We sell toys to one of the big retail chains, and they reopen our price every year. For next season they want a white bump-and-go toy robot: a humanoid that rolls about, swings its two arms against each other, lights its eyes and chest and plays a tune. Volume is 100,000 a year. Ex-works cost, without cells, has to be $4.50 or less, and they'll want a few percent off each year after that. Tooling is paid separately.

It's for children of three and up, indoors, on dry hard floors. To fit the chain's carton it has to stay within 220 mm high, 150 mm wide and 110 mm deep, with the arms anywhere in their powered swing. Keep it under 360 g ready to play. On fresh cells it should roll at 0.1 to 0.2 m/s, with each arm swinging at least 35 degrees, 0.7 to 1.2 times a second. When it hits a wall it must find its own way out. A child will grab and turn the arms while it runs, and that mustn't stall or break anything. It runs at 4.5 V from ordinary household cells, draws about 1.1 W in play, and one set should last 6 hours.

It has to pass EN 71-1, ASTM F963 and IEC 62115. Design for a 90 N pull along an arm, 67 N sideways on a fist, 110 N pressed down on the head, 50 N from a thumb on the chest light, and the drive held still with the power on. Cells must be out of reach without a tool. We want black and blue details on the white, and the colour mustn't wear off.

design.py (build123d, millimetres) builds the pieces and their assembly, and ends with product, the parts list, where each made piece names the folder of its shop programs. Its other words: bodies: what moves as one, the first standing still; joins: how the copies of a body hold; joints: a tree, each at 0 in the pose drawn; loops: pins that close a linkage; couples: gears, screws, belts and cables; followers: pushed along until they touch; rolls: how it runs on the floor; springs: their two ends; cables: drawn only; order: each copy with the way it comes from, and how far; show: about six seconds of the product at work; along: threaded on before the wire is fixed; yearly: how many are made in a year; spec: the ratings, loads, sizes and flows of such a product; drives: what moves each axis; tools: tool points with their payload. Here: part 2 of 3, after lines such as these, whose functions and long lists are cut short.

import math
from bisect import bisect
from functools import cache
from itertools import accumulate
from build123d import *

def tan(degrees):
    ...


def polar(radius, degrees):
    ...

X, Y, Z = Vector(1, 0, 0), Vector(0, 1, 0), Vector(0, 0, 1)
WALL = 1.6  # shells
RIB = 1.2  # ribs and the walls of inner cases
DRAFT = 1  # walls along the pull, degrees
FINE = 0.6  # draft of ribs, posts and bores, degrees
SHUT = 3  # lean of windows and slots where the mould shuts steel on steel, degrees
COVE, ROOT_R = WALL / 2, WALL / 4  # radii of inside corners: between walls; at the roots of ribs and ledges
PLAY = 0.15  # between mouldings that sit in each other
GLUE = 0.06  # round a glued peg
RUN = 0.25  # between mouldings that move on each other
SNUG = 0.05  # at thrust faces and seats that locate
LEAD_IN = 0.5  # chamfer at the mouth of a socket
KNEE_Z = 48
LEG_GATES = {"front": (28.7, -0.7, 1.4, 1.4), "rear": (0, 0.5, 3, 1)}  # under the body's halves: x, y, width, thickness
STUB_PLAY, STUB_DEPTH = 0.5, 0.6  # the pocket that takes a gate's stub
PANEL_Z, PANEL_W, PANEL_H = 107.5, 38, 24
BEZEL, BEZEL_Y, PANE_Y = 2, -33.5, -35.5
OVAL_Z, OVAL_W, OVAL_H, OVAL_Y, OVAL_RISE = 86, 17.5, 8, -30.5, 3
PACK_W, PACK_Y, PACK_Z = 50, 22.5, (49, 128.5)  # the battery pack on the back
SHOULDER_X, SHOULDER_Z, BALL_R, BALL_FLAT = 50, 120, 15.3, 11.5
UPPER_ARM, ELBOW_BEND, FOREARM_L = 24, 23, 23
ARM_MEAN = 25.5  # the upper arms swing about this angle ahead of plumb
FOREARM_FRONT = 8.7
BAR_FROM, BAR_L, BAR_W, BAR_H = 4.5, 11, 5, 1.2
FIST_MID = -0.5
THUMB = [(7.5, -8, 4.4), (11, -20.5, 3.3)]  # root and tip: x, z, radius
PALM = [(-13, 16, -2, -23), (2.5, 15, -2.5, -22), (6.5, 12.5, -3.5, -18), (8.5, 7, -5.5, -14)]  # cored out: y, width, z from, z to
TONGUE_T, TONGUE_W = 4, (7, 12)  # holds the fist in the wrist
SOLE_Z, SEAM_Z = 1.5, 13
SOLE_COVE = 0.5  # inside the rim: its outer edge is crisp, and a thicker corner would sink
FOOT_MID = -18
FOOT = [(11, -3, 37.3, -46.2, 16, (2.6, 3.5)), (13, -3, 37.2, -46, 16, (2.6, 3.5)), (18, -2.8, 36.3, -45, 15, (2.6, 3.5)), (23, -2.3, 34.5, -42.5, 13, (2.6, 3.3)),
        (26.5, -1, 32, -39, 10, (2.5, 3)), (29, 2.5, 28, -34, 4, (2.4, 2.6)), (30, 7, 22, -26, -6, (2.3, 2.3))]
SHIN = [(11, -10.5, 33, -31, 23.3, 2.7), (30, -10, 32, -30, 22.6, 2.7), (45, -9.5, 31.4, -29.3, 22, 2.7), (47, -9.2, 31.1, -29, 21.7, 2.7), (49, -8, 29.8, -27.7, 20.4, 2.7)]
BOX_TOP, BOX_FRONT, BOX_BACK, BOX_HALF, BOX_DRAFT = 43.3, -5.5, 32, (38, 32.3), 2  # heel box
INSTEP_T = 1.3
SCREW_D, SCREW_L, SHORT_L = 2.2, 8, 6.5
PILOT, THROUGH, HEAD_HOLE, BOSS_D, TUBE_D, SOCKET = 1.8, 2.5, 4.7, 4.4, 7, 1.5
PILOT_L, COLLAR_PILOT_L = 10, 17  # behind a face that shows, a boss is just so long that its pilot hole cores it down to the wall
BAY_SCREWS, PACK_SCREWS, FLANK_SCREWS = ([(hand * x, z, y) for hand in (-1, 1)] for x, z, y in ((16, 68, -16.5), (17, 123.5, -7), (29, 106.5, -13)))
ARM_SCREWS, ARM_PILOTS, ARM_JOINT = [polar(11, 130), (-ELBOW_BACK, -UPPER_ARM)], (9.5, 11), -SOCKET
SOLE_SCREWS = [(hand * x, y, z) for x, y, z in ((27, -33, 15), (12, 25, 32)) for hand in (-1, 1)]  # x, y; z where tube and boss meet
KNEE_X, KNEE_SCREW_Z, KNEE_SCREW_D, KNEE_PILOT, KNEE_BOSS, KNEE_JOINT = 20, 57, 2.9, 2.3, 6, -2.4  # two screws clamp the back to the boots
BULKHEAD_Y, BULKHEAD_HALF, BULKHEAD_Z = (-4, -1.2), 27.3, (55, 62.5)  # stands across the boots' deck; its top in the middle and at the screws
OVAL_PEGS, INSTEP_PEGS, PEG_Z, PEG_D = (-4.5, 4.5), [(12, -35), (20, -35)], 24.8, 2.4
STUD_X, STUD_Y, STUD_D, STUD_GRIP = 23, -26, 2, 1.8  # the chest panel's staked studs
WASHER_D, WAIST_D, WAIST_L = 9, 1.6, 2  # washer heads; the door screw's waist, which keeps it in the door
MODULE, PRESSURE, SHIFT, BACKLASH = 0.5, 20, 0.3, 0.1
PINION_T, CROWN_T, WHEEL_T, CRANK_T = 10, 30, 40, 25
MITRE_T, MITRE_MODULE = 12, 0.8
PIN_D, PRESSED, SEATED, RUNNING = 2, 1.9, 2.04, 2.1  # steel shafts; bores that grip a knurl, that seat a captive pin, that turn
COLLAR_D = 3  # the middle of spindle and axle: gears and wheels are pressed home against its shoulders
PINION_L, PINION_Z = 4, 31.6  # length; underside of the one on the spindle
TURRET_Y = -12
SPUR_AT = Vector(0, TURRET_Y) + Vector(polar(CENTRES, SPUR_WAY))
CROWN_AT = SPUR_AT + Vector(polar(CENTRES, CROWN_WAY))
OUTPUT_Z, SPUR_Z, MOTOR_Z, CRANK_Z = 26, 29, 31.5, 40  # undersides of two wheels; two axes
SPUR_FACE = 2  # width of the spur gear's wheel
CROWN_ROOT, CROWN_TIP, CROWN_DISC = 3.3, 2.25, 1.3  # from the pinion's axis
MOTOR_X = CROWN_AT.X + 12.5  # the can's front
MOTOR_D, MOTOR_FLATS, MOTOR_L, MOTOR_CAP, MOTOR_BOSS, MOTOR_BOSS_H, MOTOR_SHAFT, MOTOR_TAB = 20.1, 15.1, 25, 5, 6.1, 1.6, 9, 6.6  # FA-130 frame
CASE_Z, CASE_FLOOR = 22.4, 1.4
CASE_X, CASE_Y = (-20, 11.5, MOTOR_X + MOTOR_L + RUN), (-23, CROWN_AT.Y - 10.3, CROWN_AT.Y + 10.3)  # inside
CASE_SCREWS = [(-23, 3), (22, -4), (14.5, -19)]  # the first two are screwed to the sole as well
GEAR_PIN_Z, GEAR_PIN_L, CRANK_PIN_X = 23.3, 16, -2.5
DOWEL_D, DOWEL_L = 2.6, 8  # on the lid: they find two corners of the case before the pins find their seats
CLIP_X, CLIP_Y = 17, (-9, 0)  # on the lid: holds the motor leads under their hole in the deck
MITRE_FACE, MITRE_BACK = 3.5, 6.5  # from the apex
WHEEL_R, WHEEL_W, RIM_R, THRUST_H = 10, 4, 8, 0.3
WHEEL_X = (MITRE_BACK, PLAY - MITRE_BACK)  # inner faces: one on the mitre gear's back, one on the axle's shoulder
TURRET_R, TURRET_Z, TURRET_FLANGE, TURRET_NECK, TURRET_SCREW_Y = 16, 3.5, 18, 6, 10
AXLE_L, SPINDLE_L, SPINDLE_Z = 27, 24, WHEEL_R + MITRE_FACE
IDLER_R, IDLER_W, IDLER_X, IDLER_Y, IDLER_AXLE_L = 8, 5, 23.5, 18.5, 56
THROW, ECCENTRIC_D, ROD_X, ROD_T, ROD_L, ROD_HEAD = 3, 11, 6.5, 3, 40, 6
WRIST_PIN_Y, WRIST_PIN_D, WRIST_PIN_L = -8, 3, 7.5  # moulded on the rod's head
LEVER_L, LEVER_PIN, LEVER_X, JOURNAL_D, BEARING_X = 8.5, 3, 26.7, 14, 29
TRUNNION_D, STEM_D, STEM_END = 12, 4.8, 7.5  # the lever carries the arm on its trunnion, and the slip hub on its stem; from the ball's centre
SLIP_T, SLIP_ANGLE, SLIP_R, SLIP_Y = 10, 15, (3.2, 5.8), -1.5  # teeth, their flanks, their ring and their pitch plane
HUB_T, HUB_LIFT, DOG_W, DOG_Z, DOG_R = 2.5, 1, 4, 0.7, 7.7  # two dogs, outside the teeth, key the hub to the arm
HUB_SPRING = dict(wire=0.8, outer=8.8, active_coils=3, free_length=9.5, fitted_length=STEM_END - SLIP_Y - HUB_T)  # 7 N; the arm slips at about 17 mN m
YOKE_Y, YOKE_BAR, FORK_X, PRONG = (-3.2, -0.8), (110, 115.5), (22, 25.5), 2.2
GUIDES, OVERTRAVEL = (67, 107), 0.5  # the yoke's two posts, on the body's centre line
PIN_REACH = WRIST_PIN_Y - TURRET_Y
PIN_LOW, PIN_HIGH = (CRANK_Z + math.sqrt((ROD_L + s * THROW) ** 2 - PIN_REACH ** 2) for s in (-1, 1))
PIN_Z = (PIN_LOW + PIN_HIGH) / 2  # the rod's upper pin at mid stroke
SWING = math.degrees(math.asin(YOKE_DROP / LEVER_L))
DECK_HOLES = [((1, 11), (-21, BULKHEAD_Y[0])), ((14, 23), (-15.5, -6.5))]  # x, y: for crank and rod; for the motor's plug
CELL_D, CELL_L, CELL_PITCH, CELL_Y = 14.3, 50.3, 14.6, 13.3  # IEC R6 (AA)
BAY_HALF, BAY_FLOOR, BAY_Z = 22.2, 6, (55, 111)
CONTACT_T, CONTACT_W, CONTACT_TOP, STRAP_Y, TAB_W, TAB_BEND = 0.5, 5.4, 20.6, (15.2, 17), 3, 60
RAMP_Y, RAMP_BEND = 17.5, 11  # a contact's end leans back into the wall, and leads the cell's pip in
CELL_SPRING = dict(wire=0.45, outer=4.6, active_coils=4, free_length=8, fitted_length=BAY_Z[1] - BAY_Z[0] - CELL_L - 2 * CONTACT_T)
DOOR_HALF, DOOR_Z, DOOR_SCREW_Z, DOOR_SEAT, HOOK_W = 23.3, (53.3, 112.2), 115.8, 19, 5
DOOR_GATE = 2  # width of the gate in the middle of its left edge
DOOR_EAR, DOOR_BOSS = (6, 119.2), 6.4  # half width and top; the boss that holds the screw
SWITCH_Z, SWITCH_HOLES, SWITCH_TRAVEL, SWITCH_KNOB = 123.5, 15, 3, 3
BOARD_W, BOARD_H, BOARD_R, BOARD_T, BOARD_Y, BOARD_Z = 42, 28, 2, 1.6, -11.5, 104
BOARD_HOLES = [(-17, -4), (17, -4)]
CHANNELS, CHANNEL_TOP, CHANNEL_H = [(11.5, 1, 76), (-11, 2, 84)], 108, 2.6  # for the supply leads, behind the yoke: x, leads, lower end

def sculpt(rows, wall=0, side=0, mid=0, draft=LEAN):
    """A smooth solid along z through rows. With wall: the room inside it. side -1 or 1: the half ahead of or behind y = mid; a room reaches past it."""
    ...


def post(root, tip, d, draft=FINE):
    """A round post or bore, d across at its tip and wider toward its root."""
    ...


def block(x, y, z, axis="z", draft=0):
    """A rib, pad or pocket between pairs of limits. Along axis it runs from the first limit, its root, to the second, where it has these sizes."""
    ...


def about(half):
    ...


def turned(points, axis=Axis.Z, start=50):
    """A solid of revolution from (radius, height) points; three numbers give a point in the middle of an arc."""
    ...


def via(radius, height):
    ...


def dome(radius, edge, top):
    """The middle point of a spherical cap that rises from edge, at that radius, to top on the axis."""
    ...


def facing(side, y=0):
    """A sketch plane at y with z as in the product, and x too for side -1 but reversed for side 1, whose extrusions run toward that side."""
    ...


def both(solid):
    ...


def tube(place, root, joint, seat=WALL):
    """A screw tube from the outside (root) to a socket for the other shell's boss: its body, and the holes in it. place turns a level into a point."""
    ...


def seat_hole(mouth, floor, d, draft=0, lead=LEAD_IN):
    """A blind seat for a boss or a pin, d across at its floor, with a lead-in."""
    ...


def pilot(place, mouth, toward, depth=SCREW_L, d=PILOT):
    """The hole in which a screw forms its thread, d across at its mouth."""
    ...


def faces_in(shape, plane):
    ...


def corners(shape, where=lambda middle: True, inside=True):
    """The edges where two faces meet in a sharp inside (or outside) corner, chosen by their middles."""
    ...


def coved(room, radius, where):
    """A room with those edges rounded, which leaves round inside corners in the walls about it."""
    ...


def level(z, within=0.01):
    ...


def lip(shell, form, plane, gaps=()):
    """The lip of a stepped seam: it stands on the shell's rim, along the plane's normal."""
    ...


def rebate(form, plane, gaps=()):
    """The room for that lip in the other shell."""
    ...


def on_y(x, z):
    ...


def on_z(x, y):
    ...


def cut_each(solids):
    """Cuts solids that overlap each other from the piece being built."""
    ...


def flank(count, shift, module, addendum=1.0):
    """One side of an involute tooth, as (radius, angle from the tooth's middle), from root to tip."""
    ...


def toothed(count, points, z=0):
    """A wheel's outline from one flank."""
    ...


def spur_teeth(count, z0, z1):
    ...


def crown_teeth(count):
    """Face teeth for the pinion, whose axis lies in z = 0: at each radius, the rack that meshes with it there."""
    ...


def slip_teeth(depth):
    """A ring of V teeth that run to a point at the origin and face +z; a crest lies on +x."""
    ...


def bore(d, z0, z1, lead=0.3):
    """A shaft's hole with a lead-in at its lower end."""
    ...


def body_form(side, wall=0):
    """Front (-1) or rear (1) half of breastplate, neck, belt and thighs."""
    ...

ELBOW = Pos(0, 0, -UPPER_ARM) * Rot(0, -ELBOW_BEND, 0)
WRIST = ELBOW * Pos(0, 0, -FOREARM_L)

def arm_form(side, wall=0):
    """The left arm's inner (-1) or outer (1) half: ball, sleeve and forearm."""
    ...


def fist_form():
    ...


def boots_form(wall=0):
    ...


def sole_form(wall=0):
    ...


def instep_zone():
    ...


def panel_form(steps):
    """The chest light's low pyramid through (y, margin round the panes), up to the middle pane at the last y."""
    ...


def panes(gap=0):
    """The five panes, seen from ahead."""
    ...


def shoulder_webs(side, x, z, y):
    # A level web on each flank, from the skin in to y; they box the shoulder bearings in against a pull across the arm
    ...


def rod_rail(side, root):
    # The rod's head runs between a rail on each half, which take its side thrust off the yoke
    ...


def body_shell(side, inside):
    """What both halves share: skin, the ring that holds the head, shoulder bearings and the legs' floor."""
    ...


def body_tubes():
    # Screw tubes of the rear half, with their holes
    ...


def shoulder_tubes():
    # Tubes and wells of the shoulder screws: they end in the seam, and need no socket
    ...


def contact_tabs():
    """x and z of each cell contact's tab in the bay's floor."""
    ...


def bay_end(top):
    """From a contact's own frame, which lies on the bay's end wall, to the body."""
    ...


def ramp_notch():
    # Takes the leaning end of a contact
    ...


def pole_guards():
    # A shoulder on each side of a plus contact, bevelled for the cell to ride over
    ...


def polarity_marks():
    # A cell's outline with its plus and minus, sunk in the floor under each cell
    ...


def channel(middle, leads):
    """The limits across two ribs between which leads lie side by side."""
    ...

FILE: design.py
def bay_pockets():
    # Bay, door rebate, notches for hooks, contacts and the stub of the door's gate, and the seat of the door's ear
    door = PACK_Y - WALL
    return [coved(block(about(BAY_HALF), (PACK_Y + 1, BAY_FLOOR), BAY_Z, "y", FINE), COVE, lambda p: abs(p.X) > 1 and p.Y < PACK_Y),
            block(about(DOOR_HALF + RUN), (PACK_Y + 1, door), (DOOR_Z[0] - RUN, DOOR_Z[1] + RUN), "y", DRAFT),
            block(about(DOOR_EAR[0] + RUN), (PACK_Y + 1, door), (BAY_Z[1], DOOR_EAR[1] + RUN), "y", DRAFT),
            Pos(0, 0, sum(DOOR_Z) / 2) * block((BAY_HALF - 1, DOOR_HALF + STUB_DEPTH), (PACK_Y + 1, door), about(DOOR_GATE / 2 + STUB_PLAY), "y", DRAFT),
            *both(block((CELL_PITCH / 2 - HOOK_W / 2 - RUN, CELL_PITCH / 2 + HOOK_W / 2 + RUN), (door + 0.1, door - 2.2), (DOOR_Z[0] - RUN, BAY_Z[0] + 1), "y")),
            *[bay_end(top) * Pos(k * CELL_PITCH, 0, 0) * ramp_notch() for k in (-1, 0, 1) for top in (False, True)],
            post((0, PACK_Y + 1, DOOR_SCREW_Z), (0, DOOR_SEAT, DOOR_SCREW_Z), DOOR_BOSS + 2 * PLAY, DRAFT)]


def cell_ribs(root, tip):
    # Part the cells and stiffen floor and door
    return [block((x - RIB / 2, x + RIB / 2), (root, tip), (BAY_Z[0] + 12, BAY_Z[1] - 12), "y", DRAFT) for x in about(CELL_PITCH / 2)]


def make_body_rear():
    # The back, with the cell bay, the switch and the posts for yoke and board
    straight, flank = body_tubes()
    back = BAY_FLOOR - WALL
    door_boss = [block(about(DOOR_EAR[0] + 1.5), (PACK_Y, DOOR_SEAT - RIB), (BAY_Z[1], DOOR_EAR[1] + 1.3), "y", FINE),
                 post((0, PACK_Y, DOOR_SCREW_Z), (0, DOOR_SEAT - 7.5, DOOR_SCREW_Z), BOSS_D),
                 block(about(BOSS_D / 2 - RUN), (PACK_Y, DOOR_SEAT - 7.3), (BAY_Z[1], DOOR_SCREW_Z), "y", FINE)]
    knee_ribs = both(block((KNEE_X - 0.5, KNEE_X + 0.5), (PACK_Y, -1), (KNEE_Z + 0.5, KNEE_SCREW_Z + 6), "y", FINE))
    webs = shoulder_webs(1, (BAY_HALF + 0.5, 40), FLANK_SCREWS[1][1], 0.5) + shoulder_webs(1, (PACK_SCREWS[1][0], BEARING_X + 0.5), SHOULDER_Z + 9.8, 0.5)
    with BuildPart() as shell:
        add(body_shell(1, [*door_boss, *knee_ribs, *webs, *(body for body, _ in shoulder_tubes())]))
        add([body for body, _ in straight])
        for body, _ in flank:
            add(body & (body_form(1, WALL / 2) + block(about(34), (-20, 2), (100, 114))))
        add([post((x, back + 0.5, KNEE_SCREW_Z), (x, KNEE_JOINT, KNEE_SCREW_Z), KNEE_BOSS) for x in about(KNEE_X)])
        for z in GUIDES:  # the yoke slides on these
            add(turned([(0, back + 0.5), (3.6, back + 0.5), (3.5, YOKE_Y[1] + PLAY), (BOSS_D / 2, YOKE_Y[1] + PLAY), (BOSS_D / 2, YOKE_Y[0] - PLAY), (0, YOKE_Y[0] - PLAY)], Axis((0, 0, z), (0, 1, 0))))
        add(rod_rail(1, back + 0.5))
        add([block(x, (back + 0.5, back - CHANNEL_H), (z, CHANNEL_TOP), "y", FINE) for middle, leads, z in CHANNELS for x in channel(middle, leads)])
        add([post((x, back + 0.5, BOARD_Z + z), (x, BOARD_Y, BOARD_Z + z), BOSS_D) for x, z in BOARD_HOLES])
        cut_each(bay_pockets())
        add(polarity_marks(), mode=Mode.SUBTRACT)
        add(cell_ribs(BAY_FLOOR - 0.5, BAY_FLOOR + 2.5) + pole_guards())
        for _, holes in straight + flank + shoulder_tubes():
            cut_each(holes)
        add([pilot(on_y(0, z), YOKE_Y[0] - PLAY, 9, SHORT_L + 1) for z in GUIDES] + [pilot(on_y(x, BOARD_Z + z), BOARD_Y, 9, 14) for x, z in BOARD_HOLES]
            + [pilot(on_y(x, KNEE_SCREW_Z), KNEE_JOINT, 9, back + 0.4 - KNEE_JOINT, KNEE_PILOT) for x in about(KNEE_X)]
            + [pilot(on_y(0, DOOR_SCREW_Z), DOOR_SEAT, 0, SCREW_L)], mode=Mode.SUBTRACT)
        with BuildSketch(facing(1, back - 1)):
            with Locations(*contact_tabs()):
                Rectangle(TAB_W + RUN, CONTACT_T + RUN)
        extrude(amount=WALL + 2, mode=Mode.SUBTRACT)
        with BuildSketch(facing(1, PACK_Y - WALL - 1)):
            with Locations((0, SWITCH_Z)):
                Rectangle(SWITCH_KNOB + SWITCH_TRAVEL + 1, SWITCH_KNOB + 1)
                with GridLocations(SWITCH_HOLES, 1, 2, 1):
                    Circle(1.1)
        extrude(amount=WALL + 2, mode=Mode.SUBTRACT)
    return shell.part


def make_door():
    # Two hooks below and one screw above
    inner = PACK_Y - WALL
    with BuildPart() as door:
        add(block(about(DOOR_HALF), (inner, PACK_Y), DOOR_Z, "y", DRAFT))
        add(block(about(DOOR_EAR[0]), (inner, PACK_Y), (BAY_Z[1], DOOR_EAR[1]), "y", DRAFT))
        add(cell_ribs(inner, inner - 2.5))
        add(post((0, inner, DOOR_SCREW_Z), (0, DOOR_SEAT, DOOR_SCREW_Z), DOOR_BOSS, DRAFT))
        add([block((x - HOOK_W / 2, x + HOOK_W / 2), (inner, inner - 1.4), (DOOR_Z[0] - 1.8, BAY_Z[0]), "y") for x in about(CELL_PITCH / 2)])
        add(post((0, PACK_Y + 1, DOOR_SCREW_Z), (0, DOOR_SEAT + WALL, DOOR_SCREW_Z), HEAD_HOLE - RUN), mode=Mode.SUBTRACT)
        add(post((0, PACK_Y, DOOR_SCREW_Z), (0, DOOR_SEAT - 1, DOOR_SCREW_Z), WAIST_D + 0.3, 0), mode=Mode.SUBTRACT)
    return door.part


def make_chest_panel():
    with BuildPart() as panel:
        extrude(panes(PLAY), 10, taper=FINE)
        add(panel_form([(-26, 1), (BEZEL_Y - 0.2, BEZEL - 0.7), PANE_Y - 0.2]), mode=Mode.INTERSECT)
        add(panel_form([(STUD_Y + STUD_GRIP, 0.7), (BEZEL_Y + WALL + PLAY, 0.5), PANE_Y + WALL + PLAY]))
        with BuildSketch(facing(1, STUD_Y)):  # ears
            with Locations((0, PANEL_Z)):
                ear = [(PANEL_W / 2, 6), (STUD_X + 2.2, 2), (STUD_X + 2.2, -2), (PANEL_W / 2, -6)]
                Polygon(*ear[::-1], *[(-x, z) for x, z in ear], align=None)
        extrude(amount=STUD_GRIP)
        add(panel_form([(-23, -0.4), (BEZEL_Y + WALL + 1.1, -0.7), PANE_Y + WALL + 1.2]), mode=Mode.SUBTRACT)
        add(turned([(0, -PANE_Y - 1), (2.6, -PANE_Y - 1), (2.5, 0.7 - PANE_Y), dome(2.5, 0.7 - PANE_Y, 1.2 - PANE_Y), (0, 1.2 - PANE_Y)], Axis((0, 0, PANEL_Z), (0, -1, 0))))  # the boss in the middle
        add(post((0, PANE_Y + 4, PANEL_Z), (0, PANE_Y + 0.8, PANEL_Z), 3, 3), mode=Mode.SUBTRACT)
        add([post((x, STUD_Y - 1, PANEL_Z), (x, STUD_Y + 3, PANEL_Z), STUD_D + RUN, 0) for x in about(STUD_X)], mode=Mode.SUBTRACT)
    return panel.part


def make_belly_oval():
    with BuildPart() as oval:
        for share in (1, 0.96, 0.85, 0.65, 0.4, 0.12):
            with BuildSketch(Plane.XY.offset(OVAL_RISE * (1 - share ** 2) ** 0.7)):
                Ellipse(share * OVAL_W / 2, share * OVAL_H / 2)
        loft()
        add([turned([(0, 0.5), (PEG_D / 2, 0.5), (PEG_D / 2, -3.7), (PEG_D / 2 - 0.3, -4), (0, -4)], Axis((x, 0, 0), (0, 0, 1))) for x in OVAL_PEGS])
    return oval.part


# ---------------------------------------------------------------- Arms
def arm_openings(side):
    # That half of the slot for the fist's tongue and of the window for the bar
    return [WRIST * block((FIST_MID - TONGUE_T / 2 - PLAY, FIST_MID + TONGUE_T / 2 + PLAY), (-side, side * (TONGUE_W[0] / 2 + PLAY)), (-1, WALL + 0.5), "y", SHUT),
            ELBOW * block((FOREARM_FRONT - 2.5, FOREARM_FRONT + 1), (-side, side * (RIB + PLAY)), (-BAR_FROM - BAR_L + 2 - PLAY, -BAR_FROM - 0.5 + PLAY), "y", SHUT)]


def arm_tubes():
    return [tube(on_y(x, z), -BALL_FLAT + 0.5, ARM_JOINT) for x, z in ARM_SCREWS]


def arm_seam():
    """Form, plane and gap of the step between an arm's halves: it runs all round but for the gate."""
    return arm_form(1), facing(1), [((0, BALL_R), 4, 8)]


def trunnion_bore():
    # The arm's bearing on the lever, tapered like the trunnion
    return seat_hole((0, -BALL_FLAT, 0), (0, SLIP_Y, 0), TRUNNION_D + 0.2, 0.5, 0.4)


@cache
def arm_inner():
    top = SLIP_Y + HUB_T + HUB_LIFT + LEAD_IN
    with BuildPart() as shell:
        add(arm_form(-1))
        add(arm_form(-1, WALL) - block(about(0.45), (-BALL_FLAT, SLIP_Y - 1), (2 - UPPER_ARM, BALL_R), "y", FINE), mode=Mode.SUBTRACT)  # a spine ties the bearing in
        add(arm_openings(-1), mode=Mode.SUBTRACT)
        add(lip(shell.part, *arm_seam()))
        add(post((0, 1 - BALL_FLAT, 0), (0, top, 0), 2 * DOG_R))  # sleeve round trunnion and slip hub
        for body, holes in arm_tubes():
            add(body & arm_form(-1, WALL / 2))
            cut_each(holes)
        cut_each([trunnion_bore(), seat_hole((0, top, 0), (0, SLIP_Y - 0.5, 0), TRUNNION_D + 0.3, FINE, 0.3)])
        add(Rot(0, ARM_MEAN, 0) * block(about(DOG_W / 2 + PLAY / 2), (top + 1, SLIP_Y + DOG_Z - RUN), about(DOG_R + 1), "y", FINE), mode=Mode.SUBTRACT)  # slots for the hub's dogs
    return shell.part


@cache
def arm_outer():
    with BuildPart() as shell:
        add(arm_form(1))
        add(arm_form(1, WALL), mode=Mode.SUBTRACT)
        add(rebate(*arm_seam()), mode=Mode.SUBTRACT)
        for x, z in ARM_SCREWS:
            add(post((x, 12, z), (x, ARM_JOINT, z), BOSS_D) & (arm_form(1, WALL / 2) + block(about(14), (-2, 1), (-30, 12))))
        add([pilot(on_y(x, z), ARM_JOINT, 12, depth) for (x, z), depth in zip(ARM_SCREWS, ARM_PILOTS)], mode=Mode.SUBTRACT)
        add(arm_openings(1), mode=Mode.SUBTRACT)
    return shell.part


def make_left_arm_inner():
    return arm_inner()


def make_left_arm_outer():
    return arm_outer()


def make_right_arm_inner():
    return mirror(arm_inner(), Plane.XZ)


def make_right_arm_outer():
    return mirror(arm_outer(), Plane.XZ)


def make_forearm_bar():
    face, top, end = FOREARM_FRONT + 0.05, -BAR_FROM, -BAR_FROM - BAR_L
    with BuildPart() as bar:
        with BuildSketch(Plane.YZ.offset(face)):
            with BuildLine():
                Polyline((-BAR_W / 2, end + BAR_W / 2), (-BAR_W / 2, top), (BAR_W / 2, top), (BAR_W / 2, end + BAR_W / 2))
                ThreePointArc((BAR_W / 2, end + BAR_W / 2), (0, end), (-BAR_W / 2, end + BAR_W / 2))
            make_face()
        extrude(amount=BAR_H, dir=(1, 0, 0))
        fillet(bar.faces().sort_by(Axis.X)[-1].edges(), 0.4)
        add(block((face - WALL - 0.4, face + 0.1), about(RIB), (end + 2, top - 0.5)))  # web and foot, which the arm's halves trap
        add(block((face - WALL - 1.35, face - WALL - 0.35), about(BAR_W / 2 - 0.3), (end + 2, top - 0.5)))
    return bar.part


def palm_pocket():
    with BuildPart() as pocket:
        for y, wide, z0, z1 in PALM:
            with BuildSketch(facing(1, y)):
                with Locations((0, (z0 + z1) / 2)):
                    RectangleRounded(wide, z0 - z1, min(wide, z0 - z1) * 0.3)
        loft(ruled=True)
    return pocket.part


@cache
def make_left_fist():
    deep = (FIST_MID - TONGUE_T / 2, FIST_MID + TONGUE_T / 2)
    with BuildPart() as fist:
        add(fist_form())
        add(palm_pocket(), mode=Mode.SUBTRACT)
        tip_x, tip_z, _ = THUMB[-1]
        with BuildSketch(facing(-1, FIST_MID + 1)):  # cores the thumb
            with Locations((tip_x, tip_z + 1.5)):
                RectangleRounded(6, 4.5, 1.2, align=(Align.MAX, Align.CENTER))
        extrude(amount=10, taper=-DRAFT, mode=Mode.SUBTRACT)
        add(block(about(TONGUE_W[0] / 2), deep, (-1, WALL + 1)))
        add(block(about(TONGUE_W[1] / 2), deep, (WALL + RUN, WALL + RUN + 2)))
    return fist.part


def make_right_fist():
    return mirror(make_left_fist(), Plane.YZ)


# ---------------------------------------------------------------- Boots and sole: built in place
def sole_seam():
    """Form, plane and gap of the step between sole and boots: it runs all round but for the gates."""
    return sole_form(), Plane.XY.offset(SEAM_Z), [((0, BOX_BACK), 6, 8)]


def deck_holes():
    # With a lead-in from below
    with BuildPart() as holes:
        for (x0, x1), (y0, y1) in DECK_HOLES:
            for z, more in ((KNEE_Z - WALL - 0.1, 1), (KNEE_Z - WALL + 0.9, 0), (KNEE_Z + 1, -0.05)):
                with BuildSketch(Plane.XY.offset(z)):
                    with Locations(((x0 + x1) / 2, (y0 + y1) / 2 - 0.2)):
                        RectangleRounded(x1 - x0 + 2 * more, y1 - y0 + 2 * more, 1.5 + more)
            loft(ruled=True)
    return holes.solids()


def knee_holes():
    # Sockets for the back's two bosses, set low so that the screws draw the legs down on the deck
    low = KNEE_SCREW_Z - PLAY / 2 - 0.02
    return [seat_hole((x, BULKHEAD_Y[1] + 0.1, low), (x, KNEE_JOINT, low), KNEE_BOSS + PLAY, 2)
            + post((x, KNEE_JOINT + 0.5, KNEE_SCREW_Z), (x, BULKHEAD_Y[0] - 1, KNEE_SCREW_Z), KNEE_SCREW_D + 0.3, 0) for x in about(KNEE_X)]


def bulkhead():
    # Runs from wall to wall, so that the thin deck is not bent
    (waist, top), foot = BULKHEAD_Z, KNEE_Z - 0.5
    half = [(BULKHEAD_HALF, foot), (BULKHEAD_HALF - 0.3, KNEE_SCREW_Z), (KNEE_X + 4, top), (KNEE_X - 4, top), (KNEE_X - 9, waist)]
    with BuildPart() as wall:
        with BuildSketch(Plane.XZ) as outline:
            Polygon(*half, *[(-x, z) for x, z in half[::-1]], align=None)
            fillet(outline.vertices().filter_by(lambda v: v.Y > KNEE_Z), 3)
        extrude(amount=6)
        add(block(about(30), BULKHEAD_Y, (foot - 1, top + 1), "z", 0.5), mode=Mode.INTERSECT)
    return wall.part


def make_boots():
    bosses = [post((x, y, 45), (x, y, z), BOSS_D, 0.5) for x, y, z in SOLE_SCREWS]
    webs = [block((x - 0.45, x + 0.45), (y, BOX_BACK), (45, z + SOCKET + RUN), "z", 0.5) for x, y, z in SOLE_SCREWS if y > 0]
    pegs = [(hand * x, y) for x, y in INSTEP_PEGS for hand in (-1, 1)]
    with BuildPart() as boots:
        add(boots_form())
        add(coved(boots_form(WALL), COVE, level(KNEE_Z - WALL, 0.5)), mode=Mode.SUBTRACT)
        add(rebate(*sole_seam()), mode=Mode.SUBTRACT)
        for boss in bosses + webs + [post((x, y, 32), (x, y, PEG_Z), PEG_D + 2.4) for x, y in pegs]:
            add(boss & boots_form(WALL / 2))
        add(bulkhead())
        fillet(corners(boots.part, lambda p: level(KNEE_Z, 0.1)(p) and abs(p.X) < 1 and abs(p.Y) < 5), COVE)
        add(deck_holes(), mode=Mode.SUBTRACT)
        add([Pos(x, y, KNEE_Z) * block(about(w / 2 + STUB_PLAY), about(t / 2 + STUB_PLAY), (1, -STUB_DEPTH), "z", DRAFT) for x, y, w, t in LEG_GATES.values()], mode=Mode.SUBTRACT)
        add(knee_holes(), mode=Mode.SUBTRACT)
        add([pilot(on_z(x, y), z, 45, PILOT_L) for x, y, z in SOLE_SCREWS], mode=Mode.SUBTRACT)
        add([post((x, y, 32), (x, y, 21), PEG_D + GLUE, 0) for x, y in pegs], mode=Mode.SUBTRACT)
    return boots.part


@cache
def make_left_instep():
    with BuildPart() as plate:
        add(sculpt(FOOT, -INSTEP_T, mid=FOOT_MID, draft=0))
        add(instep_zone(), mode=Mode.INTERSECT)
        add(sculpt(FOOT, -PLAY, mid=FOOT_MID, draft=0), mode=Mode.SUBTRACT)
        add(sculpt([(20, *SHIN[1][1:]), (30, *SHIN[1][1:]), (40, *SHIN[1][1:])], -0.4, draft=0), mode=Mode.SUBTRACT)
        for x, y in INSTEP_PEGS:
            peg = turned([(0, 32), (PEG_D / 2, 32), (PEG_D / 2, PEG_Z - 0.5), (PEG_D / 2 - 0.3, PEG_Z - 0.8), (0, PEG_Z - 0.8)], Axis((x, y, 0), (0, 0, 1)))
            add(peg & sculpt(FOOT, -INSTEP_T / 2, mid=FOOT_MID, draft=0))
    return plate.part


def make_right_instep():
    return mirror(make_left_instep(), Plane.YZ)


def sole_tubes():
    return [tube(on_z(x, y), SOLE_Z + 0.5, z) for x, y, z in SOLE_SCREWS] + [tube(on_z(x, y), SOLE_Z + 0.5, CASE_Z - 2) for x, y in CASE_SCREWS[:2]]


def make_sole():
    # A tray with screw tubes, axle towers and openings for the wheels
    floor, hub = SOLE_Z + WALL, (IDLER_X - IDLER_W / 2 - RUN, IDLER_X + IDLER_W / 2 + RUN)
    slope = Plane((0, IDLER_Y + 2.4, IDLER_R + 0.5), z_dir=(0, 1, -2))
    ribs = [block((x - RIB / 2, x + RIB / 2), (IDLER_Y + 2, BOX_BACK), (floor - 0.5, SEAM_Z - 1), "z", FINE).split(slope) for x in (hub[0] - 1.2, hub[1] + 1.4)]
    ribs = [rib for one in ribs for rib in both(one)]  # tie the axle's towers and the tall tubes to the rim
    ribs += [block((x - 0.45, x + 0.45), (y, BOX_BACK), (floor - 0.5, SEAM_Z - 2), "z", FINE) for x, y, _ in SOLE_SCREWS if y > 0]
    ribs += [block((x, math.copysign(BOX_HALF[0], x)), (y - RIB / 2, y + RIB / 2), (floor - 0.5, SEAM_Z - 2), "z", FINE) for x, y in CASE_SCREWS[:2]]
    with BuildPart() as fittings:
        add(block(about(50), about(50), (floor - 0.6, floor)))
        add(ribs + [body for body, _ in sole_tubes()])
        for x in ((hub[0] - 2.2, hub[0] - 0.2), (hub[1] + 0.2, IDLER_AXLE_L / 2 + 1.4)):  # towers of the idlers' axle
            add(both(block(x, (IDLER_Y - 2.4, IDLER_Y + 2.4), (floor - 0.5, IDLER_R + PIN_D / 2), "z", FINE)))
        fillet(corners(fittings.part, level(floor)), ROOT_R)
        add(sole_form(WALL / 2) + block(about(50), about(50), (SEAM_Z, KNEE_Z)), mode=Mode.INTERSECT)
    with BuildPart() as sole:
        add(sole_form())
        add(coved(sole_form(WALL), SOLE_COVE, level(floor)), mode=Mode.SUBTRACT)
        add(lip(sole.part, *sole_seam()))
        add(fittings.part)
        for _, holes in sole_tubes():
            cut_each(holes)
        with BuildSketch(Plane.YZ):
            with Locations((IDLER_Y, IDLER_R + 2)):
                SlotCenterToCenter(4 + RUNNING - PIN_D, RUNNING, rotation=90)
        extrude(amount=IDLER_AXLE_L / 2 + RUN, both=True, mode=Mode.SUBTRACT)
        with BuildSketch():
            with Locations((0, TURRET_Y)):
                Circle(TURRET_R + 0.7)
            with Locations(*[(x, IDLER_Y) for x in about(IDLER_X)]):
                Rectangle(hub[1] - hub[0], 14)
        extrude(amount=floor + ROOT_R + 0.05, mode=Mode.SUBTRACT)
    return sole.part


# ---------------------------------------------------------------- Gear case, turret and gears
def case_plan(grow, z):
    (left, waist, right), (front, step, back) = CASE_X, CASE_Y
    with BuildSketch(Plane.XY.offset(z)) as plan:
        Polygon((left - grow, front - grow), (waist + grow, front - grow), (waist + grow, step - grow), (right + grow, step - grow),
                (right + grow, back + grow), (left - grow, back + grow), align=None)
        fillet(plan.vertices().filter_by(lambda v: v.X < 0 and v.Y < 0), 4 + grow)
    return plan.sketch


def crank_pin_room(end=CRANK_PIN_X + GEAR_PIN_L + PLAY):
    return post((CRANK_PIN_X - PLAY, TURRET_Y, CRANK_Z), (end, TURRET_Y, CRANK_Z), SEATED, 0)

def motor_notches():
    """Cradles for the motor's two bosses, and ways out for its terminals."""
    y, r, back, top = CROWN_AT.Y, MOTOR_BOSS / 2 + 0.05, (CASE_X[2] - 1, CASE_X[2] + 4), CRANK_Z + 1
    mouth = r + (top - MOTOR_Z) * tan(SHUT)
    with BuildPart() as notches:
        for x0, x1 in ((MOTOR_X - 2, MOTOR_X), back):
            with BuildSketch(Plane.YZ.offset(x0)):
                with BuildLine():
                    Polyline((y - r, MOTOR_Z), (y - mouth, top), (y + mouth, top), (y + r, MOTOR_Z))
                    ThreePointArc((y + r, MOTOR_Z), (y, MOTOR_Z - r), (y - r, MOTOR_Z))
                make_face()
            extrude(amount=x1 - x0, dir=(1, 0, 0))
        add([block(back, (y + t - 1.2, y + t + 1.2), (top, MOTOR_Z - 1.5), "z", SHUT) for t in about(MOTOR_TAB)])
        add(block((MOTOR_X - 3, CASE_X[2] + 2), (CASE_Y[1], CASE_Y[2]), (top, CASE_Z), "z", SHUT), mode=Mode.INTERSECT)
    return notches.solids()


def make_gear_case():
    floor, y = CASE_Z + CASE_FLOOR, CROWN_AT.Y
    with BuildPart() as case:
        extrude(case_plan(RIB + 0.2, CRANK_Z), CASE_Z - CRANK_Z, taper=FINE)
        extrude(case_plan(0.2, CRANK_Z), floor - CRANK_Z, taper=FINE, mode=Mode.SUBTRACT)
        add(block((CASE_X[1] + 0.3, CRANK_PIN_X + GEAR_PIN_L + 1.3), (TURRET_Y - 2.2, TURRET_Y + 2.2), (CRANK_Z, CASE_Z), "z", FINE))  # seat of the crank's pin
        add(post((0, TURRET_Y, floor - 0.5), (0, TURRET_Y, floor + 1.2), 18))  # the floor carries the toy on the turret here
        add([post((x, y, CRANK_Z), (x, y, CASE_Z - 2), BOSS_D) for x, y in CASE_SCREWS[:2]] + [post((*CASE_SCREWS[2], CRANK_Z), (*CASE_SCREWS[2], CASE_Z), BOSS_D)])
        add(post((0, TURRET_Y, floor - 0.5), (0, TURRET_Y, OUTPUT_Z - RUN), TURRET_NECK + 2.8))
        add(post((SPUR_AT.X, SPUR_AT.Y, floor - 0.5), (SPUR_AT.X, SPUR_AT.Y, OUTPUT_Z - 0.4), BOSS_D))
        add(post((CROWN_AT.X, y, floor - 0.5), (CROWN_AT.X, y, SPUR_Z - 0.5), BOSS_D - RUN))
        add(block((MOTOR_X - 1.4, MOTOR_X - 0.2), (y - 5, y + 5), (floor - 0.5, MOTOR_Z + 2), "z", FINE))  # holds the motor's nose
        for x in about(IDLER_X - IDLER_W / 2 - 1.4):  # legs that keep the idlers' axle in its towers
            add(block((x - 1, x + 1), (IDLER_Y - 2, IDLER_Y + 2), (CASE_Z + 0.5, IDLER_R + PIN_D / 2), "z", FINE))
        fillet(corners(case.part, lambda p: level(floor)(p) or level((floor + CRANK_Z) / 2, 1)(p) and p.Z > CASE_Z), RIB / 2)
        add(motor_notches(), mode=Mode.SUBTRACT)
        add(crank_pin_room(), mode=Mode.SUBTRACT)
        add(Pos(0, TURRET_Y) * bore(TURRET_NECK + PLAY, CASE_Z, OUTPUT_Z), mode=Mode.SUBTRACT)
        add([seat_hole(at + Z * z, at + Z * GEAR_PIN_Z, SEATED, lead=0.3) for at, z in ((SPUR_AT, OUTPUT_Z - 0.4), (CROWN_AT, SPUR_Z - 0.5))], mode=Mode.SUBTRACT)
        add([pilot(on_z(x, y), CRANK_Z, 0, SCREW_L) for x, y in CASE_SCREWS] + [pilot(on_z(x, y), CASE_Z - 2, 40, SCREW_L) for x, y in CASE_SCREWS], mode=Mode.SUBTRACT)
    return case.part


def make_gear_lid():
    top, y = CRANK_Z + RIB, CROWN_AT.Y
    seats = (SPUR_AT, SPUR_Z + SPUR_FACE + 0.2), (CROWN_AT, MOTOR_Z + CROWN_ROOT + CROWN_DISC + PLAY)
    with BuildPart() as lid:
        with BuildSketch(Plane.XY.offset(CRANK_Z)):
            add(case_plan(RIB + 0.2, 0))
            with Locations(*CASE_SCREWS):
                Circle(2.8)
            with Locations((CASE_X[1], CLIP_Y[0])):  # carries the leads' clip
                Rectangle(CASE_SCREWS[1][0] - CASE_X[1], CLIP_Y[1] - CLIP_Y[0], align=(Align.MIN, Align.MIN))
            with Locations((CASE_X[2], y - MOTOR_TAB)):  # the leads come up here, inside the lid's outline
                SlotOverall(7, 3, mode=Mode.SUBTRACT)
        extrude(amount=RIB)
        add([block(x, (CLIP_Y[0] + RUN, CLIP_Y[1]), (top - 0.5, top + CHANNEL_H), "z", FINE) for x in channel(CLIP_X, 2)])
        r = DOWEL_D / 2
        for corner in ((CASE_X[0] + r - 0.1, CASE_Y[2] - r + 0.1), (CASE_X[1] - r + 0.1, CASE_Y[0] + r - 0.1)):
            add(turned([(0, -0.5), (r, -0.5), (r - 0.1, DOWEL_L - 1.5), (r - 0.7, DOWEL_L), (0, DOWEL_L)], Axis((*corner, CRANK_Z), -Z)))
        with BuildSketch(Plane.YZ.offset(CASE_X[1] - 1)):  # ridge over the outer end of the crank's pin
            with Locations((TURRET_Y, CRANK_Z)):
                Trapezoid(5.6, 2.2, 60, align=(Align.CENTER, Align.MIN))
        extrude(amount=CRANK_PIN_X + GEAR_PIN_L - CASE_X[1] + 1.5)
        add([post(at + Z * (top - 0.5), at + Z * z, BOSS_D) for at, z in seats])
        add([block((x, x + RIB), (y - 5, y + 5), (top - 0.5, MOTOR_Z + MOTOR_FLATS / 2 + RUN)) for x in (MOTOR_X + 3, MOTOR_X + 15)])  # keep the motor from turning
        for x in (MOTOR_X - 1.5, CASE_X[2] + 0.1):  # hold its two bosses in their cradles
            add(block((x, x + RIB), (y - 2.5, y + 2.5), (top - 0.5, MOTOR_Z + MOTOR_BOSS / 2 + SNUG), "z", FINE))
        with BuildSketch(Plane.XY.offset(CRANK_Z - 1)):  # the crank gear and the rod stand through; the edges guide them
            with Locations((CROWN_TIP - 0.5, TURRET_Y)):
                Rectangle(ROD_X + ROD_T / 2 + RUN - CROWN_TIP + 0.5, 2 * THROW + ECCENTRIC_D + 4.2, align=(Align.MIN, Align.CENTER))
            with Locations((CROWN_TIP, TURRET_Y - 3)):
                Rectangle(CASE_X[1] - RUN + PLAY - CROWN_TIP, PIN_REACH + WRIST_PIN_D / 2 + 3.5, align=(Align.MIN, Align.MIN))
        extrude(amount=5, mode=Mode.SUBTRACT)
        for z in (PINION_Z + PINION_L + 0.3, CRANK_Z + 2.3):  # one block bears the spindle's top and the inner end of the crank's pin
            add(block((CRANK_PIN_X - 1.4, CROWN_TIP - 0.2), (TURRET_Y - 2.3, TURRET_Y + 2.3), (CRANK_Z, z), "z", FINE))
        add(Pos(0, TURRET_Y) * bore(RUNNING, PINION_Z + PINION_L + 0.3, SPINDLE_Z + SPINDLE_L + 0.3 - 1, 0.4), mode=Mode.SUBTRACT)
        add(crank_pin_room(CASE_X[1] + 4), mode=Mode.SUBTRACT)
        add([seat_hole(at + Z * z, at + Z * (GEAR_PIN_Z + GEAR_PIN_L + RUN), SEATED) for at, z in seats], mode=Mode.SUBTRACT)
        add([post((x, y, CRANK_Z - 1), (x, y, top + 1), THROUGH, 0) for x, y in CASE_SCREWS], mode=Mode.SUBTRACT)
    return lid.part


def make_turret():
    """Built on its own axis, with the floor at z = 0."""
    r, z, top, side = TURRET_R, TURRET_Z, CASE_Z - 0.5, WHEEL_X[0] + WHEEL_W + RUN
    thrust = WHEEL_R + MITRE_BACK + SNUG  # the upper mitre gear bears here, and the lower one through its wheel on a pillar
    outside = [(TURRET_FLANGE, z), (TURRET_FLANGE, z + RIB), (r + 0.2, z + RIB), (r, 13.5), (12.3, top), (4.5, top), (4.4, CASE_Z), (TURRET_NECK / 2, CASE_Z),
               (TURRET_NECK / 2, OUTPUT_Z - 0.4), (TURRET_NECK / 2 - 0.3, OUTPUT_Z - PLAY), (0, OUTPUT_Z - PLAY)]
    room = turned([(0, z - 1), (r - 1.2, z - 1), (r - 1.4, 13.2), (11.4, top - 1.4), (3.1, top - 1.4), (3, thrust), (0, thrust)])
    pillars = both(block((side + 0.2, r), about(2.4), (top, z - 1), "z", FINE))
    bosses = [post((0, y, top), (0, y, z + 2), BOSS_D) for y in about(TURRET_SCREW_Y)]
    with BuildPart() as turret:
        add(turned([(0, z), *outside]))
        add(room.cut(*pillars, *bosses), mode=Mode.SUBTRACT)
        fillet(corners(turret.part, level(z + RIB)), RIB / 2)
        fillet(corners(turret.part, level(top - 1.4)), COVE)
        with BuildSketch(Plane.YZ):  # the axle's bearings, open below
            with BuildLine():
                b = RUNNING / 2
                Polyline((-b, WHEEL_R - 0.05), (-b - 0.1, z - 1), (b + 0.1, z - 1), (b, WHEEL_R - 0.05))
                ThreePointArc((b, WHEEL_R - 0.05), (0, WHEEL_R - 0.05 + b), (-b, WHEEL_R - 0.05))
            make_face()
        extrude(amount=AXLE_L / 2 + 0.3, both=True, mode=Mode.SUBTRACT)
        add(bore(COLLAR_D + RUNNING - PIN_D, thrust, OUTPUT_Z), mode=Mode.SUBTRACT)
        add([pilot(on_z(0, y), z + 2, 30, SCREW_L) for y in about(TURRET_SCREW_Y)], mode=Mode.SUBTRACT)
        add([post((0, y, top + 1), (0, y, z + SCREW_L + 3.4), 2, DRAFT) for y in about(TURRET_SCREW_Y)], mode=Mode.SUBTRACT)
        add(both(block((side + 1.8, r + 1), about(1), (top + 1, WHEEL_R + 2.6), "z", DRAFT)), mode=Mode.SUBTRACT)
    return turret.part


def make_turret_plate():
    under, inner = TURRET_Z - 1.4, WHEEL_X[0] + WHEEL_W + 0.6
    with BuildPart() as plate:
        with BuildSketch(Plane.XY.offset(under)):
            Circle(TURRET_R)
            with GridLocations(WHEEL_X[0] - WHEEL_X[1] + WHEEL_W, 1, 2, 1):
                Rectangle(WHEEL_W + 1.1, 16.4, mode=Mode.SUBTRACT)
        extrude(amount=TURRET_Z - under)
        add(both(block((inner + 0.1, AXLE_L / 2 + PLAY), about(0.9), (TURRET_Z - 0.5, WHEEL_R - RUNNING / 2 - 0.05), "z", FINE)))  # close the bearings, and clock the plate
        for y in about(TURRET_SCREW_Y):
            add(post((0, y, TURRET_Z - 0.5), (0, y, TURRET_Z + 2), TUBE_D))
            add(post((0, y, under - 1), (0, y, TURRET_Z + 0.6), HEAD_HOLE), mode=Mode.SUBTRACT)
            add(post((0, y, under), (0, y, TURRET_Z + 3), THROUGH, 0), mode=Mode.SUBTRACT)
    return plate.part


def make_pinion():
    with BuildPart() as gear:
        add(spur_teeth(PINION_T, 0, PINION_L))
        add(bore(PRESSED, 0, PINION_L, 0.2), mode=Mode.SUBTRACT)
    return gear.part


def make_crown_gear():
    """The motor's axis lies at z = 0."""
    low = SPUR_Z - 0.4 - MOTOR_Z
    with BuildPart() as gear:
        add(post((0, 0, CROWN_ROOT), (0, 0, CROWN_ROOT + CROWN_DISC), MODULE * CROWN_T + 2.6, 0))
        add(crown_teeth(CROWN_T))
        add(spur_teeth(PINION_T, low, CROWN_ROOT))
        add(bore(RUNNING, low, CROWN_ROOT + CROWN_DISC, 0.2), mode=Mode.SUBTRACT)
    return gear.part


def make_spur_gear():
    low = OUTPUT_Z - 0.3 - SPUR_Z
    with BuildPart() as gear:
        add(spur_teeth(WHEEL_T, 0, SPUR_FACE))
        add(spur_teeth(PINION_T, low, 0))
        add(bore(RUNNING, low, SPUR_FACE, 0.2), mode=Mode.SUBTRACT)
    return gear.part


def make_output_gear():
    top = PINION_Z - OUTPUT_Z  # the pinion is pressed home on the hub
    with BuildPart() as gear:
        add(spur_teeth(WHEEL_T, 0, 2.6))
        add(post((0, 0, 2.6), (0, 0, top), 3.5))
        add(turned([(3, 2.7), (3.2, 1.5), (7.6, 1.5), (7.8, 2.7)]), mode=Mode.SUBTRACT)
        add(bore(PRESSED, 0, top, 0.2), mode=Mode.SUBTRACT)
    return gear.part


def make_mitre_gear():
    """Its teeth run to the origin."""
    pitch, cone = MITRE_MODULE * MITRE_T / 2, math.sqrt(0.5)
    rim, heel, toe = pitch + 0.9 * MITRE_MODULE * cone, MITRE_BACK - 0.95, MITRE_FACE - 1
    rays = [((pitch + (r - pitch / cone) * cone) / (pitch - (r - pitch / cone) * cone), a / cone) for r, a in flank(MITRE_T / cone, 0, MITRE_MODULE, 0.9)]
    with BuildPart() as gear:
        add(Solid.make_loft([toothed(MITRE_T, [(r * z, a) for r, a in rays], z) for z in (toe - 0.2, heel + 0.15)], ruled=True))
        add(turned([(0, MITRE_FACE), (toe, MITRE_FACE), (MITRE_FACE, toe), (rim, toe), (rim, MITRE_BACK), (0, MITRE_BACK)], start=3), mode=Mode.INTERSECT)
        add(turned([(0, heel), (rim + 0.05, heel), (rim + 0.05, MITRE_BACK), (0, MITRE_BACK)]))
        add(bore(PRESSED, MITRE_FACE, MITRE_BACK, 0.15), mode=Mode.SUBTRACT)
    return gear.part


def make_crank_gear():
    """The spindle's axis lies at z = 0; the eccentric points to +x."""
    back, end = ROD_X - ROD_T / 2 - RUN, CASE_X[1] - RUN
    with BuildPart() as gear:
        add(post((0, 0, CROWN_ROOT), (0, 0, back), 2 * THROW + ECCENTRIC_D + 1, 0))
        add(crown_teeth(CRANK_T))
        add(turned([(0, back), (ECCENTRIC_D / 2, back), (ECCENTRIC_D / 2, back + ROD_T), (ECCENTRIC_D / 2 - 0.3, back + ROD_T + 0.3), (0, back + ROD_T + 0.3)], Axis((THROW, 0, 0), (0, 0, 1))))
        add(post((0, 0, CROWN_ROOT), (0, 0, CROWN_TIP), 4.2))
        add(post((0, 0, back), (0, 0, end), 4.1))
        add(post((THROW + 1.8, 0, end), (THROW + 1.8, 0, back), 4.4, DRAFT), mode=Mode.SUBTRACT)
        add(bore(RUNNING, CROWN_TIP, end, 0.2), mode=Mode.SUBTRACT)
    return gear.part


def make_drive_wheel():
    with BuildPart() as wheel:
        add(turned([(0, 0), (2.4, 0), (2.5, WHEEL_W - 1.4), (RIM_R - 1.3, WHEEL_W - 1.4), (RIM_R - 1.2, 0), (RIM_R - 0.3, 0), (RIM_R, 0.3), (RIM_R, WHEEL_W - 1),
                    (RIM_R + 0.8, WHEEL_W - 1), (RIM_R + 0.8, WHEEL_W), (2.2, WHEEL_W), (1.9, WHEEL_W + THRUST_H), (0, WHEEL_W + THRUST_H)]))
        add(bore(PRESSED, 0, WHEEL_W), mode=Mode.SUBTRACT)
    return wheel.part


def make_tyre():
    wide, inside = WHEEL_W - 1, 0.975 * RIM_R  # stretched onto the rim
    with BuildPart() as tyre:
        add(turned([(inside, 0), (WHEEL_R - 0.5, 0), via(WHEEL_R, wide / 2), (WHEEL_R - 0.5, wide), (inside, wide)]))
    return tyre.part


def make_idler():
    w = IDLER_W / 2
    half = [(2.3, w), (2.4, 0.7), (IDLER_R - 1.6, 0.7), (IDLER_R - 1.5, w - 0.3), (IDLER_R - 0.4, w - 0.3)]
    with BuildPart() as idler:
        add(turned([(0, w), *half, via(IDLER_R, 0), *[(r, -z) for r, z in half[::-1]], (0, -w)]))
        add(bore(RUNNING, -w, w), mode=Mode.SUBTRACT)
    return idler.part


def shaft(length, d=PIN_D):
    with BuildPart() as wire:
        Cylinder(d / 2, length, align=(Align.CENTER, Align.CENTER, Align.MIN))
        chamfer(wire.edges().filter_by(GeomType.CIRCLE), 0.2)
    return wire.part


def stepped_outline(length, collar):
    """Radius and height round a shaft that is COLLAR_D thick between two shoulders."""
    r, big, edge, (low, high) = PIN_D / 2, COLLAR_D / 2, 0.2, collar
    return [(0, 0), (r - edge, 0), (r, edge), (r, low), (big - edge / 2, low), (big, low + edge / 2), (big, high - edge / 2), (big - edge / 2, high), (r, high),
            (r, length - edge), (r - edge, length), (0, length)]


SPINDLE_COLLAR, AXLE_COLLAR = (MITRE_BACK - MITRE_FACE, OUTPUT_Z - SPINDLE_Z), (AXLE_L / 2 + WHEEL_X[1], AXLE_L / 2 + MITRE_FACE)


def make_spindle():
    # Knurled under the mitre gear, the output gear and the pinion; drawn plain
    with BuildPart() as spindle:
        add(turned(stepped_outline(SPINDLE_L, SPINDLE_COLLAR)))
    return spindle.part


def make_drive_axle():
    # Knurled under the wheels and the mitre gear; drawn plain
    with BuildPart() as axle:
        add(turned(stepped_outline(AXLE_L, AXLE_COLLAR)))
    return axle.part


def make_idler_axle():
    return shaft(IDLER_AXLE_L)


# ---------------------------------------------------------------- Arm linkage
def make_rod():
    with BuildPart() as rod:
        with BuildSketch() as plan:
            Circle(ECCENTRIC_D / 2 + 1.7)
            with Locations((ROD_L, 0)):
                Circle(ROD_HEAD / 2)
            Rectangle(ROD_L, 4, align=(Align.MIN, Align.CENTER))
            fillet(plan.vertices().filter_by(lambda v: abs(abs(v.Y) - 2) < 0.01), 3)
            Circle((ECCENTRIC_D + RUN) / 2, mode=Mode.SUBTRACT)
        extrude(amount=ROD_T / 2, both=True)
        add(Pos(ROD_L, 0, -WRIST_PIN_L / 2) * shaft(WRIST_PIN_L, WRIST_PIN_D))
    return rod.part


def yoke_slots():
    """For the two levers' pins and the rod's. All widen backward to a flared mouth: the yoke is laid on last, and holds the three down."""
    slots = []
    for x, z, d, pin, mouth in (((FORK_X[0] - RUN, FORK_X[1] + RUN), SHOULDER_Z, LEVER_PIN, -LEVER_L, YOKE_Y[1]),
                                ((-FORK_X[1] - RUN, RUN - FORK_X[0]), SHOULDER_Z, LEVER_PIN, polar(LEVER_L, SWING)[0], LEVER_L + PRONG),
                                ((ROD_X - WRIST_PIN_L / 2 - 0.5, ROD_X + WRIST_PIN_L / 2 + 0.5), PIN_Z, WRIST_PIN_D, WRIST_PIN_Y - RUN, YOKE_Y[1])):
        half, end = (d + 0.2) / 2, pin - d / 2 - RUN
        flank_points = [(y, half + (y - pin) * tan(SHUT) + flare) for y, flare in ((end, 0), (mouth - 0.8, 0), (mouth + 0.2, LEAD_IN))]
        with BuildPart() as slot:
            with BuildSketch(Plane.YZ.offset(x[0] - 1)):
                Polygon(*[(y, z - h) for y, h in flank_points], *[(y, z + h) for y, h in flank_points[::-1]], align=None)
            extrude(amount=x[1] - x[0] + 2)
            add(block(x, (mouth + 1, end - 1), (z - d, z + d), "y", SHUT), mode=Mode.INTERSECT)
        slots.append(slot.part)
    return slots


def fork(x, root, tip, z, heel):
    """A cheek that stands out from the yoke's plate at height z, with a gusset that runs to heel."""
    half, way = LEVER_PIN / 2 + PRONG, math.copysign(1, heel - z)
    with BuildPart() as cheek:
        with BuildSketch(Plane.YZ.offset(min(x) - 1)):
            knee = root + math.copysign(4.5, tip - root)
            Polygon((root, z - way * (half + 0.2)), (tip, z - way * half), (tip, z + way * half), (knee, z + way * (half + 0.1)), (root, heel), align=None)
        extrude(amount=abs(x[1] - x[0]) + 2, dir=X)
        add(block(x, (root, tip), (z - 20, z + 20), "y", FINE), mode=Mode.INTERSECT)
    return cheek.part


def make_yoke():
    """Built in place at mid stroke. The left fork reaches ahead, the right one behind. Its slots and guides are greased."""
    ahead, behind = YOKE_Y
    stem, leg, stroke = ROD_X - ROD_T / 2 - RUN, (ROD_X + ROD_T / 2 + RUN, ROD_X + WRIST_PIN_L / 2 + RUN), PIN_HIGH - PIN_LOW + 2 * OVERTRAVEL
    top, foot, arch = SHOULDER_Z + LEVER_PIN / 2 + PRONG + 0.4, GUIDES[0] - (stroke + BOSS_D) / 2 - 2.2, PIN_Z + 8
    arm = [(stem, YOKE_BAR[0]), (FORK_X[1] - 2.5, YOKE_BAR[0]), (FORK_X[1], YOKE_BAR[0] + 2.5), (FORK_X[1], top), (FORK_X[0], top), (FORK_X[0], YOKE_BAR[1])]
    clevis = [(stem, arch), (leg[0], arch), (leg[0], PIN_Z - 4.1), (leg[1], PIN_Z - 4.1), (leg[1], arch + 3), (stem, arch + 9)]
    with BuildPart() as yoke:
        with BuildSketch(Plane.XZ.offset(-behind)) as plan:
            Polygon((stem, foot), *clevis, *arm, *[(-x, z) for x, z in arm[::-1]], (-stem, foot), align=None)
            fillet(plan.vertices().filter_by(lambda v: v.Y < YOKE_BAR[1] + 1 and abs(v.Y - PIN_Z) > 5), 1.2)
            with Locations(*[(0, z) for z in GUIDES]):
                SlotCenterToCenter(stroke, BOSS_D + RUN, rotation=90, mode=Mode.SUBTRACT)
        extrude(amount=behind - ahead)
        for hand, root, tip in ((1, ahead, -LEVER_L - LEVER_PIN / 2 - RUN - PRONG), (-1, behind, LEVER_L + PRONG)):
            add(fork((hand * (FORK_X[0] + RUN), hand * (FORK_X[1] - RUN)), root, tip, SHOULDER_Z, YOKE_BAR[0] + 2.8))
        for x in ((2 * ROD_X - leg[1] + PLAY, stem - PLAY), (leg[0] + PLAY, leg[1] - PLAY)):
            add(fork(x, ahead, WRIST_PIN_Y - WRIST_PIN_D / 2 - 2 * RUN - PRONG, PIN_Z, arch + 1))
        add(yoke_slots(), mode=Mode.SUBTRACT)
    return yoke.part


def make_shoulder_lever():
    """Along z from the body's middle; its pin lies toward +x. The trunnion's end carries the slip teeth."""
    plate, shoulder, teeth, end = BEARING_X - 0.3, SHOULDER_X - BALL_FLAT, SHOULDER_X + SLIP_Y, SHOULDER_X + STEM_END
    journal, trunnion, stem, taper = JOURNAL_D / 2, TRUNNION_D / 2, STEM_D / 2, 0.09
    with BuildPart() as lever:
        with BuildSketch(Plane.XY.offset(LEVER_X)):
            Circle(journal + 1.4)
            SlotCenterPoint((LEVER_L / 2, 0), (LEVER_L, 0), 5)
        extrude(amount=plate - LEVER_X)
        add(turned([(0, LEVER_X), (LEVER_PIN / 2, LEVER_X), (LEVER_PIN / 2, FORK_X[0] - 0.2), (LEVER_PIN / 2 - 0.3, FORK_X[0] - 0.5), (0, FORK_X[0] - 0.5)], Axis((LEVER_L, 0, 0), (0, 0, 1))))
        root = trunnion + taper
        add(turned([(0, plate), (journal + taper, plate), (journal, shoulder), (root + 0.4, shoulder), via(root + 0.12, shoulder + 0.12), (root, shoulder + 0.4),
                    (trunnion, teeth - 0.5), (stem + 0.4, teeth - 0.5), (stem + taper, teeth - 0.1), (stem, end - 0.3), (stem - 0.3, end), (0, end)]))
        add(Pos(0, 0, teeth) * slip_teeth(1))
        add(turned([(0, LEVER_X - 1), (4.6, LEVER_X - 1), (4.45, shoulder - 3.5), (3.55, shoulder - 1.5), (3.4, teeth - 2.6), (0, teeth - 2.6)]), mode=Mode.SUBTRACT)
        add(pilot(on_z(0, 0), end, 0, PILOT_L), mode=Mode.SUBTRACT)
    return lever.part


def make_slip_hub():
    """Its teeth face +z, their pitch plane at z = 0. Its collar meets the washer when the arm is pulled. Teeth and dogs are greased."""
    collar, long = HUB_SPRING["outer"] / 2 - HUB_SPRING["wire"] - PLAY, STEM_END - SLIP_Y - HUB_LIFT
    with BuildPart() as hub:
        add(slip_teeth(1).rotate(Axis.Z, 180 / SLIP_T))
        add(turned([(0, -long), (collar - 0.1, -long), (collar, -HUB_T), (SLIP_R[1] + 0.1, -HUB_T), (SLIP_R[1] + 0.1, -0.5), (0, -0.5)]))
        with BuildSketch(Plane.XY.offset(-HUB_T)):
            Circle(DOG_R)
            Rectangle(DOG_W, 3 * DOG_R, mode=Mode.INTERSECT)
        extrude(amount=HUB_T - DOG_Z)
        add(seat_hole((0, 0, -0.5), (0, 0, -long - 1), STEM_D + RUN, 0.5, 0.3), mode=Mode.SUBTRACT)
    return hub.part


def coil(spring):
    with BuildPart() as part:
        with BuildSketch():
            Circle(spring["outer"] / 2)
            Circle(spring["outer"] / 2 - spring["wire"], mode=Mode.SUBTRACT)
        extrude(amount=spring["fitted_length"])
    return part.part


def make_hub_spring():
    return coil(HUB_SPRING)


# ---------------------------------------------------------------- Electrics
def make_cell_spring():
    return coil(CELL_SPRING)


def contact_outline(cells, tail):
    """x, y and corner radius; y as in the product. A finger for each cell, with a tab through the bay's floor; a strap joins two."""
    end, w, t = BAY_FLOOR - WALL - tail, CONTACT_W / 2, TAB_W / 2
    lower, upper = [], []
    for k in range(cells):
        x = CELL_PITCH * (k - (cells - 1) / 2)
        lower += [(x - w, STRAP_Y[0], 0.3)] * (k > 0) + [(x - w, BAY_FLOOR, 0.3), (x - t, BAY_FLOOR, 0), (x - t, end, 0.8), (x + t, end, 0.8), (x + t, BAY_FLOOR, 0), (x + w, BAY_FLOOR, 0.3)]
        upper += [(x - w, STRAP_Y[1], 0.3)] * (k > 0) + [(x - w, CONTACT_TOP, 1), (x + w, CONTACT_TOP, 1)]
        if k < cells - 1:
            lower.append((x + w, STRAP_Y[0], 0.3))
            upper.append((x + w, STRAP_Y[1], 0.3))
    return lower + upper[::-1]


EYELET_Y, EYELET_D = 1.6, 0.9
BRIDGE_OUTLINE, END_OUTLINE = contact_outline(2, 2.6), contact_outline(1, 4.5)
TAB_Y = BAY_FLOOR - WALL - PLAY  # the tabs bend behind the bay's floor


def bend_length(angle):
    return 1.5 * CONTACT_T * math.radians(abs(angle))


def bent_leg(root, angle):
    """From the flat blank to the leg beyond a bend at y = root. It turns toward the bay's wall; a positive angle bends a leg that points to -y."""
    centre = Vector(0, root, -CONTACT_T)
    return Pos(centre) * Rot(angle, 0, 0) * Pos(Y * math.copysign(bend_length(angle), angle) - centre)


def bent(plate, root, angle):
    way = math.copysign(1, angle)
    with BuildPart() as formed:
        add(plate & block(about(20), (root, root + way * 30), about(5)))
        for end in faces_in(formed.part, facing(1, root)):
            revolve(end, Axis((0, root, -CONTACT_T), way * X), abs(angle))
        add([bent_leg(root, angle) * leg for leg in (plate & block(about(20), (root - way * bend_length(angle), root - way * 30), about(5))).solids()])
    return formed.part


def contact_blank(outline, eyelet):
    """As stamped, with straight tabs."""
    with BuildPart() as plate:
        with BuildSketch() as plan:
            Polygon(*[p[:2] for p in outline], align=None)
            for x, y, r in outline:
                if r:
                    fillet(plan.vertices().sort_by_distance((x, y, 0))[0], r)
            if eyelet:
                with Locations((0, EYELET_Y)):
                    Circle(EYELET_D / 2, mode=Mode.SUBTRACT)
        extrude(amount=CONTACT_T)
    return bent(plate.part, RAMP_Y, -RAMP_BEND)


def contact(outline, eyelet):
    """As fitted, with its tabs bent over."""
    return bent(contact_blank(outline, eyelet), TAB_Y, TAB_BEND)


def make_bridge_contact():
    return contact(BRIDGE_OUTLINE, False)


def make_end_contact():
    return contact(END_OUTLINE, True)
